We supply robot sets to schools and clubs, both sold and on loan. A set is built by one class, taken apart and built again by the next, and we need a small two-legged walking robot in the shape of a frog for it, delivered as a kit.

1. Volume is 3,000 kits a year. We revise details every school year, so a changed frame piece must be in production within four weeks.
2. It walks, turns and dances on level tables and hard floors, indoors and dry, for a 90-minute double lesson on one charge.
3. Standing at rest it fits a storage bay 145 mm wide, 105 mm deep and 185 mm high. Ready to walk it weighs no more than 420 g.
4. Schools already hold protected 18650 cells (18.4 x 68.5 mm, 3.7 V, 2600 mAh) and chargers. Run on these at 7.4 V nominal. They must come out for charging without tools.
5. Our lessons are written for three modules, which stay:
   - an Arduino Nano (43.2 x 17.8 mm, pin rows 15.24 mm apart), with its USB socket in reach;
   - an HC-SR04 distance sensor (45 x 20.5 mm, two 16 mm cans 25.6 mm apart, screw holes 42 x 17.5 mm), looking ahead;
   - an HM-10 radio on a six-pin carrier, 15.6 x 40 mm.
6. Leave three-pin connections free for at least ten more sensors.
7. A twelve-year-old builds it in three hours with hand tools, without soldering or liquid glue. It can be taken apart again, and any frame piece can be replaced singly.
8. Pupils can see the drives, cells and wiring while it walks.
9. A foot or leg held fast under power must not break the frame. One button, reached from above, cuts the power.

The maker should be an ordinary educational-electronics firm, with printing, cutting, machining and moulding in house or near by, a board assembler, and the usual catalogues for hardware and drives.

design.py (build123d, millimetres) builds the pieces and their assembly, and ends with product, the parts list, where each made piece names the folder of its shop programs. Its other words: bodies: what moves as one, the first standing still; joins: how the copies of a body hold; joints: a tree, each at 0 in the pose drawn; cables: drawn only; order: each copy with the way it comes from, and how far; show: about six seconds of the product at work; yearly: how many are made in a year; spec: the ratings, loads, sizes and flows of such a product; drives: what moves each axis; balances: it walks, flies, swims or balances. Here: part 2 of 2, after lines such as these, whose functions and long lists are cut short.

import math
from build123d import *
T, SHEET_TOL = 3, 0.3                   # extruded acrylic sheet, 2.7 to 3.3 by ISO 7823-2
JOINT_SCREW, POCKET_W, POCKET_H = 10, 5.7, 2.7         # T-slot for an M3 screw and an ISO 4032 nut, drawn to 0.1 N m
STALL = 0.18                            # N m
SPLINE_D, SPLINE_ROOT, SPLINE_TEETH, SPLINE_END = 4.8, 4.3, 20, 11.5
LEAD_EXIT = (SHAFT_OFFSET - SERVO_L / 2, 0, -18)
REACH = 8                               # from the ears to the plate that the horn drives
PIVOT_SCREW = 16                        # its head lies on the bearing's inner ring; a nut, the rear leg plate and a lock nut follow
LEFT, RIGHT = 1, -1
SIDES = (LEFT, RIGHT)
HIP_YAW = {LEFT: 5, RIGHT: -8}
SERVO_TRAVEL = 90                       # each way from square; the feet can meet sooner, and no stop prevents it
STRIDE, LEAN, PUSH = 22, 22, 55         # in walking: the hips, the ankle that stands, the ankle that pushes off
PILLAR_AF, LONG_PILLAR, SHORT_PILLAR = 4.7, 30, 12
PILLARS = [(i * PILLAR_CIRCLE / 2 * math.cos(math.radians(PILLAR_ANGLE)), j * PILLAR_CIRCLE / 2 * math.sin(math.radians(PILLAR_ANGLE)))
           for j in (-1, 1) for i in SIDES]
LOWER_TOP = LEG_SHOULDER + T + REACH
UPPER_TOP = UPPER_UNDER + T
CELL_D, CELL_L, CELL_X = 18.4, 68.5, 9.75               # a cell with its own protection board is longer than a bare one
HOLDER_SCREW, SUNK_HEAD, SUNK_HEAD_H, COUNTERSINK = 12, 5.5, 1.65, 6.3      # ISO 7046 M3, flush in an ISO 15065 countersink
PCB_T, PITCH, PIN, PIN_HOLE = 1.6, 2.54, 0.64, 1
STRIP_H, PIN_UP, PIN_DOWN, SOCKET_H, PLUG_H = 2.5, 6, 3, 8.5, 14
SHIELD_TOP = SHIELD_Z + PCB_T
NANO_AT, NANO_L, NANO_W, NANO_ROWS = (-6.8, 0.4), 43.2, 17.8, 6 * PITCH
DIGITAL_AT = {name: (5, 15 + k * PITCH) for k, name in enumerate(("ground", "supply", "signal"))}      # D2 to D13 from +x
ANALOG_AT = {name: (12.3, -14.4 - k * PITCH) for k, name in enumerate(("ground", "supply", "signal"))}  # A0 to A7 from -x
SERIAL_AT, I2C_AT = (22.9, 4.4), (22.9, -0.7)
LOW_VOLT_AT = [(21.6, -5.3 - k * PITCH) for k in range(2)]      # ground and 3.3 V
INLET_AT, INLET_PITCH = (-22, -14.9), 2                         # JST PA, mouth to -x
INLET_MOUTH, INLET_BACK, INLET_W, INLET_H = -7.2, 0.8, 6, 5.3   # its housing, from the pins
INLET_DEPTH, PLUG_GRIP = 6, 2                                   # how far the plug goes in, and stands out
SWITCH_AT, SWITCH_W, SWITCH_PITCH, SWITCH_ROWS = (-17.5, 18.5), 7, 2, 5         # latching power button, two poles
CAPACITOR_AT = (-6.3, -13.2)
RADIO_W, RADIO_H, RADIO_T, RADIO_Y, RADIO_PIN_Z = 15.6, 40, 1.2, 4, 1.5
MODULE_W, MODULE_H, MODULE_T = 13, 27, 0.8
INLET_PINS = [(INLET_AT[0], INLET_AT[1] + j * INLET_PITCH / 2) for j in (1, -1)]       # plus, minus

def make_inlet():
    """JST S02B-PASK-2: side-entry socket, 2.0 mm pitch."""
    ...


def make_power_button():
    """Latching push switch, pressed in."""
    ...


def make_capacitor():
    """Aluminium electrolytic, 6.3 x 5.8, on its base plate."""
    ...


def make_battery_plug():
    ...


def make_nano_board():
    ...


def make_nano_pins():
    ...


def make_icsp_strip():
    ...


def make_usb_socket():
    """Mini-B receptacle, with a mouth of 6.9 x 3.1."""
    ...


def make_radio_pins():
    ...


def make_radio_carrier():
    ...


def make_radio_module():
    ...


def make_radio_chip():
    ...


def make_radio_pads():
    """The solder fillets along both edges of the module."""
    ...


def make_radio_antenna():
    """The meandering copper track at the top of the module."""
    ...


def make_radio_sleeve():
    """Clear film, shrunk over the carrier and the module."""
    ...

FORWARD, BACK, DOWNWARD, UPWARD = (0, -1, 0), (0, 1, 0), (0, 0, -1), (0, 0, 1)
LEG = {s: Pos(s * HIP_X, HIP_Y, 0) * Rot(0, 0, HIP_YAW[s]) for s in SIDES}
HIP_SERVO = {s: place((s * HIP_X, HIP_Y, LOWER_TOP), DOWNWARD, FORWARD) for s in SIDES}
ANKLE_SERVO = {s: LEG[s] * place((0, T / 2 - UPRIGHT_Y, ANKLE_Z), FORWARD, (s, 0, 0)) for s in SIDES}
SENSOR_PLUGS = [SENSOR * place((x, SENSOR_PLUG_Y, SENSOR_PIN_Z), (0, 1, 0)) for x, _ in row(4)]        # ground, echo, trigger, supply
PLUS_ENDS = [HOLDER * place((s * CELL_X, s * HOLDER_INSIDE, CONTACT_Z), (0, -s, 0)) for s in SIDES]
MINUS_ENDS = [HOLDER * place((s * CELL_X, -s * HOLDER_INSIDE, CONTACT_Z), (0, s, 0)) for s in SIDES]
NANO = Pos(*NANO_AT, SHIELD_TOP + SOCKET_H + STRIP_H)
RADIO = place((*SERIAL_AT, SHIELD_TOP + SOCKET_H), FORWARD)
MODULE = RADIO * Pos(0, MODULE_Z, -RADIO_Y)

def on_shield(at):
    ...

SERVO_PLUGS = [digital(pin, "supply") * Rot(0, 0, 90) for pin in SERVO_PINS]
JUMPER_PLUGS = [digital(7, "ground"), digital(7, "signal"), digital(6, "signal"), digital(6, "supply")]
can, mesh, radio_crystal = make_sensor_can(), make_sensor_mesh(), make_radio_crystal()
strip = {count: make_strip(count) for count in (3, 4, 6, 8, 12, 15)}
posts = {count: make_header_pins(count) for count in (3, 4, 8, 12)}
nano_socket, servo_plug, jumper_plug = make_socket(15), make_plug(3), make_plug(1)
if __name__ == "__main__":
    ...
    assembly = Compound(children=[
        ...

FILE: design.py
        on_shield(DIGITAL_AT["supply"]) * strip[12],  # Digital supply strip-1
        on_shield(DIGITAL_AT["signal"]) * strip[12],  # Digital signal strip-1
        *[on_shield(at) * posts[12] for at in DIGITAL_AT.values()],  # Digital pins
        on_shield(ANALOG_AT["ground"]) * strip[8],  # Analog ground strip-1
        on_shield(ANALOG_AT["supply"]) * strip[8],  # Analog supply strip-1
        on_shield(ANALOG_AT["signal"]) * strip[8],  # Analog signal strip-1
        *[on_shield(at) * posts[8] for at in ANALOG_AT.values()],  # Analog pins
        on_shield(I2C_AT) * strip[4],  # I2C strip-1
        on_shield(I2C_AT) * posts[4],  # I2C pins-1
        *[on_shield(at) * strip[3] for at in LOW_VOLT_AT],  # Low-volt strip
        *[on_shield(at) * posts[3] for at in LOW_VOLT_AT],  # Low-volt pins
        on_shield(SWITCH_AT) * make_power_button(),  # Power button-1
        on_shield(CAPACITOR_AT) * make_capacitor(),  # Capacitor-1
        on_shield(INLET_AT) * make_inlet(),  # Battery inlet-1
        on_shield(INLET_AT) * make_battery_plug(),  # Battery plug-1
        NANO * make_nano_board(),  # Nano board-1
        NANO * make_nano_pins(),  # Nano pins-1
        NANO * make_usb_socket(),  # Nano USB socket-1
        *[NANO * Pos(0, j * NANO_ROWS / 2, -STRIP_H) * strip[15] for j in (-1, 1)],  # Nano strip
        NANO * make_icsp_strip(),  # Nano ICSP strip-1
        RADIO * make_radio_carrier(),  # Radio carrier-1
        RADIO * make_radio_pins(),  # Radio pins-1
        RADIO * Pos(0, RADIO_PIN_Z, -RADIO_Y) * strip[6],  # Radio strip-1
        MODULE * make_radio_module(),  # Radio module-1
        MODULE * Pos(0, -4.5, MODULE_T) * make_radio_chip(),  # Radio chip-1
        *[MODULE * Pos(s * 3.8, 3.5, MODULE_T) * radio_crystal for s in SIDES],  # Radio crystal
        MODULE * make_radio_pads(),  # Radio pads-1
        MODULE * make_radio_antenna(),  # Radio antenna-1
        RADIO * make_radio_sleeve(),  # Radio sleeve-1
        *[at * servo_plug for at in SERVO_PLUGS],  # Servo plug
        *[at * jumper_plug for at in SENSOR_PLUGS + JUMPER_PLUGS],  # Jumper plug
    ])

# ---------------------------------------------------------------- wiring

SIDE_NAME = {LEFT: "left", RIGHT: "right"}
WIRE_D, BATTERY_WIRE_D = 1.2, 1.4


def spot(frame, *xyz):
    return (frame * Pos(*xyz)).position


def way(frame, *xyz):
    return spot(frame, *xyz) - frame.position


def wire(points, start, end, colour, d=WIRE_D):
    """One wire through (body, point) pairs; it leaves along start and arrives along end."""
    spots = [Vector(p) for _, p in points]
    ways = [Vector(start), *(((b - a).normalized() + (c - b).normalized()).normalized() for a, b, c in zip(spots, spots[1:], spots[2:])), Vector(end)]
    return {"d": d, "finish": f"{colour} plastic", "through": [[body, list(p), list(w)] for (body, _), p, w in zip(points, spots, ways)]}


def servo_lead(servo, body, plug, route):
    """The three-wire ribbon from a servo to its plug; route: (body, point, the way that the ribbon's width lies)."""
    first = (body, spot(servo, *LEAD_EXIT), way(servo, 0, 1, 0) * math.copysign(1, way(servo, 0, 1, 0).dot(Vector(route[0][2]))))
    wires = []
    for k, colour in zip((-1, 0, 1), ("#5a3222", "#d42a1e", "#f07a1e")):
        points = [(b, Vector(p) + Vector(across).normalized() * k * WIRE_D) for b, p, across in (first, *route)]
        wires.append(wire([*points, ("body", spot(plug, k * PITCH, 0, PLUG_H - 1))], way(servo, -1, 0, 0), DOWNWARD, colour))
    return wires


def wound(radius, start, turns, low, high):
    """Spare lead, loosely clockwise round the rear left pillar from the angle start; it pays out as the leg moves."""
    (x, y), steps = PILLARS[2], round(4 * turns)
    angles = [math.radians(start - 90 * k) for k in range(steps + 1)]
    return [("body", (x + radius * math.cos(a), y + radius * math.sin(a), low + (high - low) * k / steps), UPWARD) for k, a in enumerate(angles)]


def over_deck(*rows):
    """Ribbon points with heights from the top of the upper deck."""
    return [("body", (x, y, UPPER_TOP + z), across) for x, y, z, across in rows]


def up_the_leg(s):
    """An ankle lead: out of the foot on its inner side, and in a slack S up through the lower deck's opening."""
    return [(f"{SIDE_NAME[s]} foot", spot(LEG[s], -s * 11.8, 4.5, 30.5), (s * 0.3, 0.8, 0.6)),
            (f"{SIDE_NAME[s]} leg", spot(LEG[s], -s * 12, 3, 44), (s * 0.6, 1, 0)),
            ("body", (s * 5.5, 7, LOWER_TOP - 4.5), (s * 0.6, 1, 0)),
            ("body", (s * 9, 12, LOWER_TOP + 4), (-s * 0.3, 0.6, 0.5)),
            ("body", (s * 17, 19.5, LOWER_TOP + 5), UPWARD)]


def from_behind(plug):
    """The last arch of a lead that comes over the shield's rear edge."""
    x = plug.position.X
    return over_deck((x - 0.5, 32, 29.5, FORWARD), (x, 24.5, 35, DOWNWARD))


LEFT_HIP_LEAD = [("body", (23.5, 19, 84.5), (-1, 0, 1)), *wound(5.5, 180, 1.5, 84.5, 90.5),
                 *over_deck((30, 18, -8, UPWARD), (27.5, 7, -8, (-1, 0, 0.6)), (26.5, 1.5, -1.5, (-1, 0, 0)), (29.5, 3.5, 5, (-1, 1, 0)),
                            (32.5, 12, 9, (-0.5, 1, -1)), (31.5, 18, 18, BACK), (29.8, 17.5, 29, BACK), (24.3, 17.5, 34, BACK))]
LEFT_ANKLE_LEAD = [*up_the_leg(LEFT), *wound(6, 180, 2.5, 70, 79.5),
                   *over_deck((33, 18, -15, (0, 0.3, 1)), (33.5, 5, -9.5, (0, 1, 1)), (33, -0.1, -1.5, BACK), (34, 3, 7, (0, 1, -0.5)),
                              (34.5, 12, 16, (0, 1, -0.6)), (33.5, 15.5, 27, BACK), (29.5, 14.5, 36, BACK), (19, 15, 39.5, BACK))]
RIGHT_HIP_LEAD = [*over_deck((-26, 16, -10.5, (1, 0, 0)), (-26, 13.5, -6, (1, 0, 0)), (-25.8, 4, -6.3, (1, 0, 0)), (-24, 0.5, -2, (1, 0, 0)),
                             (-21, 7, 5.5, (1, -0.4, 0)), (-16, 24, 6, (1, 0, 0)), (-12, 33, 13, (1, -0.3, -0.5)), (0, 35, 20, (0.3, 0, -1)),
                             (11.5, 35.5, 22, (0.5, -0.5, -1))), *from_behind(SERVO_PLUGS[1])]
RIGHT_ANKLE_LEAD = [*up_the_leg(RIGHT),
                    *over_deck((-26, 22.5, -24, (0, 0.5, 1)), (-30.5, 20, -15, (0, 1, 0.6)), (-30.5, 9, -8.5, (0, 0.4, 1)), (-28.5, 2, -5.5, (0, 1, 0.8)),
                               (-28, -0.5, -1.5, BACK), (-23, -4, 5, BACK), (-14, 2, 5, (-1, 1, 0)), (-9, 21, 5.5, (-1, 0, 0)),
                               (-4, 29.5, 11, (-1, 0.3, 0.5)), (5, 31, 19, (-1, -0.5, 0.8))), *from_behind(SERVO_PLUGS[3])]
JUMPER_COLOURS = ("#202024", "#e8e6e0", "#8c8f96", "#4a3c78")


def jumper(k):
    """One wire of the sensor's jumper, arched back to the shield."""
    a, b = spot(SENSOR_PLUGS[k], 0, 0, PLUG_H - 0.5), spot(JUMPER_PLUGS[k], 0, 0, PLUG_H - 1)
    x, lift = 7.5 + 1.6 * k, (0, 1.5, 1.5, 0)[k]
    route = [a, a + Vector(1.5, 5, 5), (x, -16, 154), (x - 2, -10, 143 + lift), (x - 3, 3, 140.5 + lift), b + Vector(0, -3.5, 7 + lift), b]
    return wire([("body", p) for p in route], UPWARD, DOWNWARD, JUMPER_COLOURS[k])


def battery_lead(contact, pin, out, colour):
    """AWG 22, from a rear contact of the holder, round the pillar, up the right slit and into the plug; out: how far it lies outside its fellow."""
    x, z = -33 - out, SHIELD_TOP + INLET_H / 2
    route = [contact, (contact.X - 5, 45 - out, 86 - out), (-24, 40, 91 - out), (-32, 31, 91 - out), (x - 1, 17, 91), (x, 6, 90), (x, 0, UPPER_TOP - T / 2),
             (x - 0.5, -3, 105), (-36 - out, pin[1] + 3, z - 2.5), (pin[0] + INLET_MOUTH - PLUG_GRIP + 1, pin[1], z)]
    return wire([("body", p) for p in route], BACK, (1, 0, 0), colour, BATTERY_WIRE_D)


# ---------------------------------------------------------------- order of assembly

def names(piece, *numbers):
    return [f"{piece}-{n}" for n in numbers]


def put(copies, direction=None, travel=15):
    step = {"put": [copies] if isinstance(copies, str) else copies}
    return step if direction is None else {**step, "from": list(direction), "travel": travel}


def servo_copies(n):
    return [f"Servo case-{n}", f"Servo output-{n}"]


def tapes(n):
    return [*names("Long tape", 2 * n - 1, 2 * n), *names("Short tape", 2 * n - 1, 2 * n)]


def leg_steps(s, n):
    """The U of one leg with the rear upright on its pivot, built aside and pushed up onto its hip's spline.

    The pivot is bolted on the bench, open at both ends: the pivot nut clamps the bearing's inner ring, then the lock nut clamps the leg plate.
    """
    front, back = way(LEG[s], *FORWARD), way(LEG[s], *BACK)
    return [{"group": f"front of leg {n}", "steps": [put(f"Front leg plate-{n}"), put(f"Ankle horn-{n}", front), put(f"Horn screw-{8 + n}", back)]},
            {"group": f"rear of leg {n}", "steps": [
                put(f"Rear upright-{n}"), put([f"Bearing outer-{n}", f"Bearing inner-{n}"], front), put(f"Pivot screw-{n}", front, 20),
                put(f"Pivot nut-{n}", back), put(f"Rear leg plate-{n}", back), put(f"Lock nut-{n}", back)]},
            {"group": f"leg {n}", "steps": [
                put(f"Leg top-{n}"), put(f"Hip horn-{n}", DOWNWARD), put(names("Horn screw", *range(4 * n - 3, 4 * n + 1)), UPWARD),
                put(f"@front of leg {n}", DOWNWARD), put(f"Joint nut-{3 + 2 * n}", front), put(f"Leg screw-{2 * n - 1}", UPWARD),
                put(f"@rear of leg {n}", DOWNWARD), put(f"Joint nut-{4 + 2 * n}", back), put(f"Leg screw-{2 * n}", UPWARD)]},
            put(f"@leg {n}", DOWNWARD), put(f"Spline screw-{n}", DOWNWARD)]


def foot_steps(s, n):
    """The ankle servo is lifted into its leg and slid forward into the horn; the soles then close the foot from below.

    The rear upright finds its place in its slots, and its screw is drawn tight last.
    """
    front, back = way(LEG[s], *FORWARD), way(LEG[s], *BACK)
    return [{"group": f"ankle drive {n}", "steps": [
                put(f"Front upright-{n}"), put(servo_copies(2 + n), back, 20),
                put(names("Ear screw", 3 + 2 * n, 4 + 2 * n), front), put(names("Ear nut", 3 + 2 * n, 4 + 2 * n), back, 25)]},
            {"put": [f"@ankle drive {n}"], "path": [list(back * (SPLINE_END - REACH + 0.2)), [0, 0, -40]]},
            put(f"Spline screw-{2 + n}", front), put(f"Upper sole-{n}", DOWNWARD),
            put(f"Joint nut-{2 * n - 1}", front), put(f"Joint screw-{2 * n - 1}", DOWNWARD), put(f"Joint nut-{2 * n}", back), put(f"Joint screw-{2 * n}", DOWNWARD),
            put(tapes(n), DOWNWARD), put(f"Lower sole-{n}", DOWNWARD)]


def cell_step(s, n):
    """A cell goes in, and out for charging, between the legs, past the slack ankle leads and through the lower deck's opening."""
    return {"put": [f"Cell-{n}"], "path": [[0, 0, -10.5], [-s * 2.5, 0, 0], [0, 0, -5.5], [s * (2.5 - CELL_X), 0, 0], [0, 0, -23], [0, -100, 0]]}


LINES = ("ground", "supply", "signal")
HEADERS = [*[(f"{kind} {line} strip-1", f"{kind} pins-{k + 1}") for kind in ("Digital", "Analog") for k, line in enumerate(LINES)],
           ("I2C strip-1", "I2C pins-1"), *[(f"Low-volt strip-{n}", f"Low-volt pins-{n}") for n in (1, 2)]]
SOLDERED = [*names("Nano socket", 1, 2), "Serial socket-1", "Battery inlet-1", "Power button-1", "Capacitor-1"]
NANO_COPIES = ["Nano board-1", "Nano pins-1", "Nano USB socket-1", *names("Nano strip", 1, 2), "Nano ICSP strip-1"]
RADIO_COPIES = ["Radio carrier-1", "Radio pins-1", "Radio strip-1", "Radio module-1", "Radio chip-1", *names("Radio crystal", 1, 2), "Radio pads-1",
                "Radio antenna-1", "Radio sleeve-1"]
SENSOR_COPIES = ["Sensor board-1", *names("Sensor can", 1, 2), *names("Sensor mesh", 1, 2), "Sensor crystal-1", "Sensor pins-1"]
HOLDER_COPIES = ["Holder-1", *names("Holder rivet", 1, 2), *names("Holder spring", 1, 2)]

# The servos are centred before their horns go on, and the ear nuts are held with fine pliers.
# The leads pass the upper deck's keyholes before the decks are joined.
ORDER = [
    put("Lower deck-1"), put(servo_copies(1), UPWARD), put(servo_copies(2), UPWARD),
    put(names("Ear screw", 1, 2, 3, 4), DOWNWARD), put(names("Ear nut", 1, 2, 3, 4), UPWARD, 25),
    put(names("Long pillar", 1, 2, 3, 4), UPWARD), put(names("Deck screw", 1, 2, 3, 4), DOWNWARD),
    *leg_steps(LEFT, 1), *leg_steps(RIGHT, 2), *foot_steps(LEFT, 1), *foot_steps(RIGHT, 2),
    {"group": "face", "steps": [put("Face plate-1"), put(SENSOR_COPIES, BACK), put(names("Sensor screw", 1, 2, 3, 4), FORWARD),
                                put(names("Sensor nut", 1, 2, 3, 4), BACK)]},
    {"group": "holder", "steps": [put(HOLDER_COPIES), put(names("Holder screw", 1, 2), DOWNWARD, 30), put(names("Spacer nut", 1, 2), UPWARD)]},
    {"group": "head", "steps": [
        put("Upper deck-1"), put("@face", UPWARD), put("Joint nut-9", FORWARD), put("Face screw-1", DOWNWARD),
        put("@holder", DOWNWARD), put(names("Holder nut", 1, 2), UPWARD),
        put(names("Short pillar", 1, 2, 3, 4), UPWARD), put(names("Pillar screw", 5, 6, 7, 8), DOWNWARD)]},
    put("@head", UPWARD, 35), put(names("Pillar screw", 1, 2, 3, 4), UPWARD),
    {"group": "shield", "steps": [put("Shield-1"), *[put(list(header), UPWARD) for header in HEADERS], put(SOLDERED, UPWARD)]},
    {"put": ["@shield"], "path": [[0, 0, 4], [0, 75, 0]]}, put(names("Pillar screw", 9, 10, 11, 12), UPWARD),
    put(NANO_COPIES, UPWARD), *[put(f"Servo plug-{n}", UPWARD) for n in range(1, 5)], *[put(f"Jumper plug-{n}", UPWARD) for n in range(1, 9)],
    put("Battery plug-1", (-1, 0, 0)), put(RADIO_COPIES, UPWARD), cell_step(LEFT, 1), cell_step(RIGHT, 2)]

# ---------------------------------------------------------------- product

GREEN = "#12a01c clear acrylic"
BLACK, RED, BLUE, YELLOW, WHITE = "#1c1c20 plastic", "#d8382a plastic", "#1858b0 plastic", "#e6c414 plastic", "#eeeee6 plastic"
SERVO = "MG90S metal-gear micro servo, 4.8 to 6 V, 0.18 N m, 0.7 A stalled"
BEARING_NAME = "F693ZZ flanged ball bearing 3 x 8 x 4"
HOLDER_NAME = "clear polypropylene snap-in holder for two 18650 cells in series, with divider, two countersunk M3 holes, spring contacts and AWG 22 leads"
SENSOR_NAME = "HC-SR04 ultrasonic sensor module 5 V 15 mA"
NANO_NAME = "Arduino Nano controller module, ATmega328P, 7 to 12 V"
RADIO_NAME = "HM-10 Bluetooth 4.0 module 5 V 20 mA"


def plate(name):
    return {"folder": name.lower().replace(" ", "_"), "material": "acrylic", "finish": GREEN}


def bought(name, finish, material, grams, **more):
    return {"bought": name, "finish": finish, "material": material, "grams": grams, **more}


def standard(name):
    return {"bought": name, "finish": "nickel"}


def tapped(d, pitch, start, end):
    return {"male": False, "d": d, "pitch": pitch, "from": [0, 0, start], "to": [0, 0, end]}


def pillar(length, grams):
    return bought(f"brass hexagon pillar M3 x {length}, tapped at both ends", "brass", "brass C360", grams, threads=[tapped(3, 0.5, 0, 6), tapped(3, 0.5, length, length - 6)])


def header(title, count, strips):
    """A pin header: its moulded strips and its posts."""
    name = f"pin header 1 x {count}, 2.54 mm, 3 A"
    return {**{strip: bought(name, colour, "PBT-GF30", 0.02 * count) for strip, colour in strips.items()}, f"{title} pins": bought(name, "gold", "brass C260", 0.04 * count)}


def leg_copies(n):
    return [f"Leg top-{n}", f"Front leg plate-{n}", f"Rear leg plate-{n}", f"Hip horn-{n}", f"Ankle horn-{n}", f"Pivot screw-{n}", f"Pivot nut-{n}", f"Lock nut-{n}",
            f"Bearing inner-{n}", *names("Servo output", n, 2 + n), *names("Spline screw", n, 2 + n), *names("Horn screw", *range(4 * n - 3, 4 * n + 1), 8 + n),
            *names("Leg screw", 2 * n - 1, 2 * n), *names("Joint nut", 3 + 2 * n, 4 + 2 * n)]


def foot_copies(n):
    return [f"Upper sole-{n}", f"Lower sole-{n}", *tapes(n), f"Front upright-{n}", f"Rear upright-{n}",
            f"Servo case-{2 + n}", f"Bearing outer-{n}", *names("Ear screw", 3 + 2 * n, 4 + 2 * n), *names("Ear nut", 3 + 2 * n, 4 + 2 * n),
            *names("Joint screw", 2 * n - 1, 2 * n), *names("Joint nut", 2 * n - 1, 2 * n)]


def stance(left_hip, right_hip, left_ankle, right_ankle, seconds=0.5):
    return {"move": {"left hip": left_hip - HIP_YAW[LEFT], "right hip": right_hip - HIP_YAW[RIGHT], "left ankle": left_ankle, "right ankle": right_ankle}, "seconds": seconds}


def stride(s, start):
    """One step on foot s: the other foot's outer edge pushes the body over it, then lifts, swings forward and is set down."""
    ankles, hips, lean = ((PUSH, LEAN) if s == RIGHT else (-LEAN, -PUSH)), -s * STRIDE, -s * LEAN
    return [stance(start, start, *ankles, 0.55), stance(hips, hips, lean, lean, 0.6), stance(hips, hips, 0, 0, 0.3)]


product = {
    "name": "Frog biped walking robot, four servos",
    "yearly": 3000,
    "pieces": {
        **{name: plate(name) for name in ("Lower deck", "Upper deck", "Face plate", "Upper sole", "Lower sole", "Front upright", "Rear upright",
                                          "Front leg plate", "Rear leg plate", "Leg top")},
        "Long tape": {"folder": "long_tape", "material": "foam", "finish": "black foam"},
        "Short tape": {"folder": "short_tape", "material": "foam", "finish": "black foam"},
        "Shield": {"folder": "shield", "material": "FR4", "finish": BLACK},
        "Servo case": bought(SERVO, "#35312f plastic", "PC", 11.9),
        "Servo output": bought(SERVO, "brass", "brass C360", 1.5, threads=[tapped(2.5, 0.45, SPLINE_END, SPLINE_END - 5.5)]),
        "Hip horn": bought("four-arm servo horn, 20 teeth", BLACK, "PA6-GF30", 0.6),
        "Ankle horn": bought("one-arm servo horn, 20 teeth", BLACK, "PA6-GF30", 0.35),
        "Bearing outer": bought(BEARING_NAME, "steel", "bearing steel 100Cr6", 0.7),
        "Bearing inner": bought(BEARING_NAME, "steel", "bearing steel 100Cr6", 0.25),
        "Spline screw": standard("ISO7045 M2.5x5"),
        "Horn screw": standard("TAPPING 1.2x5"),
        "Ear screw": standard("ISO7045 M2x10"),
        "Ear nut": standard("ISO4032 M2"),
        "Pivot screw": standard(f"ISO7380 M3x{PIVOT_SCREW}"),
        "Pivot nut": standard("ISO4032 M3"),
        "Lock nut": standard("ISO10511 M3"),
        "Joint screw": standard(f"ISO7045 M3x{JOINT_SCREW}"),
        "Leg screw": standard(f"ISO7380 M3x{JOINT_SCREW}"),
        "Face screw": standard(f"ISO7380 M3x{JOINT_SCREW}"),
        "Deck screw": standard("ISO7380 M3x6"),
        "Joint nut": standard("ISO4032 M3"),
        "Pillar screw": standard("ISO7045 M3x6"),
        "Holder screw": bought(f"cross-recessed countersunk screw M3 x {HOLDER_SCREW}, ISO 7046", "nickel", "cold-heading steel C10C", 0.65,
                               threads=[{**tapped(3, 0.5, -SUNK_HEAD_H, -HOLDER_SCREW), "male": True}]),
        "Spacer nut": standard("ISO4032 M3"),
        "Holder nut": standard("ISO4032 M3"),
        "Sensor screw": standard("ISO7045 M1.6x10"),
        "Sensor nut": standard("ISO4032 M1.6"),
        "Long pillar": pillar(LONG_PILLAR, 4.1),
        "Short pillar": pillar(SHORT_PILLAR, 1.3),
        "Holder": bought(HOLDER_NAME, "clear", "PP", 12),
        "Holder rivet": bought(HOLDER_NAME, "brass", "brass C260", 0.3),
        "Holder spring": bought(HOLDER_NAME, "nickel", "spring steel", 0.4),
        "Cell": bought("protected 18650 lithium-ion cell, 3.7 V 2600 mAh, 18.4 x 68.5", "#9a9ca4 plastic", "steel DC01", 47),
        "Sensor board": bought(SENSOR_NAME, "#12306a plastic", "FR4", 3.8),
        "Sensor can": bought(SENSOR_NAME, "aluminium", "aluminium 6061-T6", 2, inside="#606064 plastic"),
        "Sensor mesh": bought(SENSOR_NAME, BLACK, "PA6", 0.05),
        "Sensor crystal": bought(SENSOR_NAME, "nickel", "steel DC01", 0.4),
        "Sensor pins": bought(SENSOR_NAME, "nickel", "brass C260", 0.2),
        "Nano socket": bought("socket strip 1 x 15, 2.54 mm", BLACK, "PBT-GF30", 1.3),
        "Serial socket": bought("socket strip 1 x 4, 2.54 mm", YELLOW, "PBT-GF30", 0.4),
        **header("Digital", 12, {f"Digital {line} strip": colour for line, colour in zip(LINES, (BLACK, RED, YELLOW))}),
        **header("Analog", 8, {f"Analog {line} strip": colour for line, colour in zip(LINES, (BLACK, RED, BLUE))}),
        **header("I2C", 4, {"I2C strip": WHITE}),
        **header("Low-volt", 3, {"Low-volt strip": BLACK}),
        "Power button": bought("latching push switch 7 x 7, two poles, six pins, 30 V 0.1 A", WHITE, "PA6", 0.6),
        "Capacitor": bought("electrolytic capacitor 220 uF 10 V", "aluminium", "aluminium 1050-H14", 0.3),
        "Battery inlet": bought("JST S02B-PASK-2 socket, 2.0 mm, 3 A", WHITE, "PA6", 0.25),
        "Battery plug": bought("JST PAP-02V-S plug, 2.0 mm, 3 A with AWG 22", WHITE, "PA6", 0.2),
        "Nano board": bought(NANO_NAME, BLACK, "FR4", 3.6),
        "Nano pins": bought(NANO_NAME, "gold", "brass C260", 1.4),
        "Nano USB socket": bought(NANO_NAME, "nickel", "steel DC01", 0.7),
        "Nano strip": bought(NANO_NAME, YELLOW, "PBT-GF30", 0.3),
        "Nano ICSP strip": bought(NANO_NAME, YELLOW, "PBT-GF30", 0.12),
        "Radio carrier": bought(RADIO_NAME, "#2a2c30 plastic", "FR4", 1.7),
        "Radio pins": bought(RADIO_NAME, "nickel", "brass C260", 0.3),
        "Radio strip": bought(RADIO_NAME, YELLOW, "PBT-GF30", 0.1),
        "Radio module": bought(RADIO_NAME, "#1a5088 plastic", "FR4", 0.6),
        "Radio chip": bought(RADIO_NAME, "#24302c plastic", "PPS-GF40", 0.1),
        "Radio crystal": bought(RADIO_NAME, "nickel", "steel DC01", 0.02),
        "Radio pads": bought(RADIO_NAME, "nickel", "copper", 0.15),
        "Radio antenna": bought(RADIO_NAME, "gold", "copper", 0.01),
        "Radio sleeve": bought(RADIO_NAME, "clear", "PVC", 0.25),
        "Servo plug": bought("three-way servo plug, 2.54 mm, 3 A", BLACK, "PA6", 0.4),
        "Jumper plug": bought("one-way jumper plug, 2.54 mm", BLACK, "PA6", 0.15),
    },
    "bodies": {"body": ["Lower deck-1"], "left leg": leg_copies(1), "right leg": leg_copies(2), "left foot": foot_copies(1), "right foot": foot_copies(2)},
    "joins": [
        *[[strip, f"{layer} sole-{n}", "glue"] for n in (1, 2) for strip in tapes(n) for layer in ("Upper", "Lower")],
        *[[f"Bearing outer-{n}", f"Rear upright-{n}", "press"] for n in (1, 2)],
        *[[f"Cell-{n}", "Holder-1", "snap"] for n in (1, 2)],
        *[[part, "Shield-1", "solder"] for part in (*(posts for _, posts in HEADERS), *SOLDERED)],
        *[[strip, posts, "press"] for strip, posts in HEADERS],
        *[[f"Holder spring-{n}", "Holder-1", "press"] for n in (1, 2)],
        *[["Nano pins-1", f"Nano socket-{n}", "press"] for n in (1, 2)],
        ["Radio pins-1", "Serial socket-1", "press"],
        ["Battery plug-1", "Battery inlet-1", "press"],
        *[[f"Servo plug-{n}", "Digital pins-2", "press"] for n in range(1, 5)],
        *[[f"Jumper plug-{n}", "Sensor pins-1", "press"] for n in range(1, 5)],
        *[[f"Jumper plug-{n}", f"Digital pins-{line}", "press"] for n, line in zip(range(5, 9), (1, 3, 3, 2))],
    ],
    "joints": [
        *[{"name": f"{SIDE_NAME[s]} hip", "type": "hinge", "on": "body", "moves": f"{SIDE_NAME[s]} leg", "at": list(HIP_SERVO[s].position), "axis": [0, 0, 1],
           "range": [-SERVO_TRAVEL - HIP_YAW[s], SERVO_TRAVEL - HIP_YAW[s]]} for s in SIDES],
        *[{"name": f"{SIDE_NAME[s]} ankle", "type": "hinge", "on": f"{SIDE_NAME[s]} leg", "moves": f"{SIDE_NAME[s]} foot", "at": list(ANKLE_SERVO[s].position),
           "axis": list(way(LEG[s], *BACK)), "range": [-SERVO_TRAVEL, SERVO_TRAVEL]} for s in SIDES],
    ],
    "drives": [{"joint": joint, "by": servo_copies(n + 1), "rated": 0.06, "peak": STALL, "speed": 600, "brake": False}
               for n, joint in enumerate(("left hip", "right hip", "left ankle", "right ankle"))],
    "balances": True,

    # Battery rail: two protected 18650 cells, 7.4 V (8.4 V full), charged outside the robot; under 1 A in walking.
    # With all four servos stalled it gives 2.2 A at 7.4 V and 2.8 A at the 6 V cut-off; leads (AWG 22), plug, inlet J1 and fuse F1 are rated 3 A or more.
    # Behind the fuse, two transistors back to back (Q1, Q2) block reversed cells; the power button SW1, the only stop, turns them on and off.
    # Servo rail: 5 V, 3 A from converter U1 on the shield, on the headers of D2 to D5 only; it shuts off under 6 V. Four stalled servos draw 2.8 A.
    # Logic rail: the Nano's own 5 V, from the battery rail or from USB, on all other headers; 40 mA in use. The Nano also gives the 3.3 V.
    # Each servo holds its driver and potentiometer, and has a three-wire lead: left hip D2, right hip D3, left ankle D4, right ankle D5, each through 1 kilohm.
    # Sensor: logic rail, 15 mA, four-wire jumper; trigger D6, echo D7. Radio: logic rail, 20 mA, plugged into the serial socket J4.
    "cables": [
        *servo_lead(HIP_SERVO[LEFT], "body", SERVO_PLUGS[0], LEFT_HIP_LEAD),
        *servo_lead(HIP_SERVO[RIGHT], "body", SERVO_PLUGS[1], RIGHT_HIP_LEAD),
        *servo_lead(ANKLE_SERVO[LEFT], "left foot", SERVO_PLUGS[2], LEFT_ANKLE_LEAD),
        *servo_lead(ANKLE_SERVO[RIGHT], "right foot", SERVO_PLUGS[3], RIGHT_ANKLE_LEAD),
        *[jumper(k) for k in range(4)],
        battery_lead(spot(PLUS_ENDS[0], 0, 0, -1.8), INLET_PINS[0], 0, "#d42a1e"),
        battery_lead(spot(MINUS_ENDS[1], 0, 0, 0), INLET_PINS[1], 1.6, "#202024"),
        wire([("body", spot(PLUS_ENDS[1], 3, 0, 0.4)), ("body", spot(MINUS_ENDS[0], -4.3, 0, 0.4))], (1, 0, 0), (1, 0, 0), "#c8c8c8", 0.7),      # series link
    ],
    "order": ORDER,
    "show": [
        *stride(RIGHT, 0), *stride(LEFT, STRIDE), *stride(RIGHT, -STRIDE),
        stance(0, 0, 28, -28, 0.6), stance(0, 0, -38, 38, 0.8),             # a dance on the outer and the inner edges
        stance(HIP_YAW[LEFT], HIP_YAW[RIGHT], 0, 0),
    ],
    "spec": {"grams": 365, "volts": 7.4,
             "loads": [{"joint": f"{side} {joint}", "newton_metres": STALL} for side in SIDE_NAME.values() for joint in ("hip", "ankle")]},
}
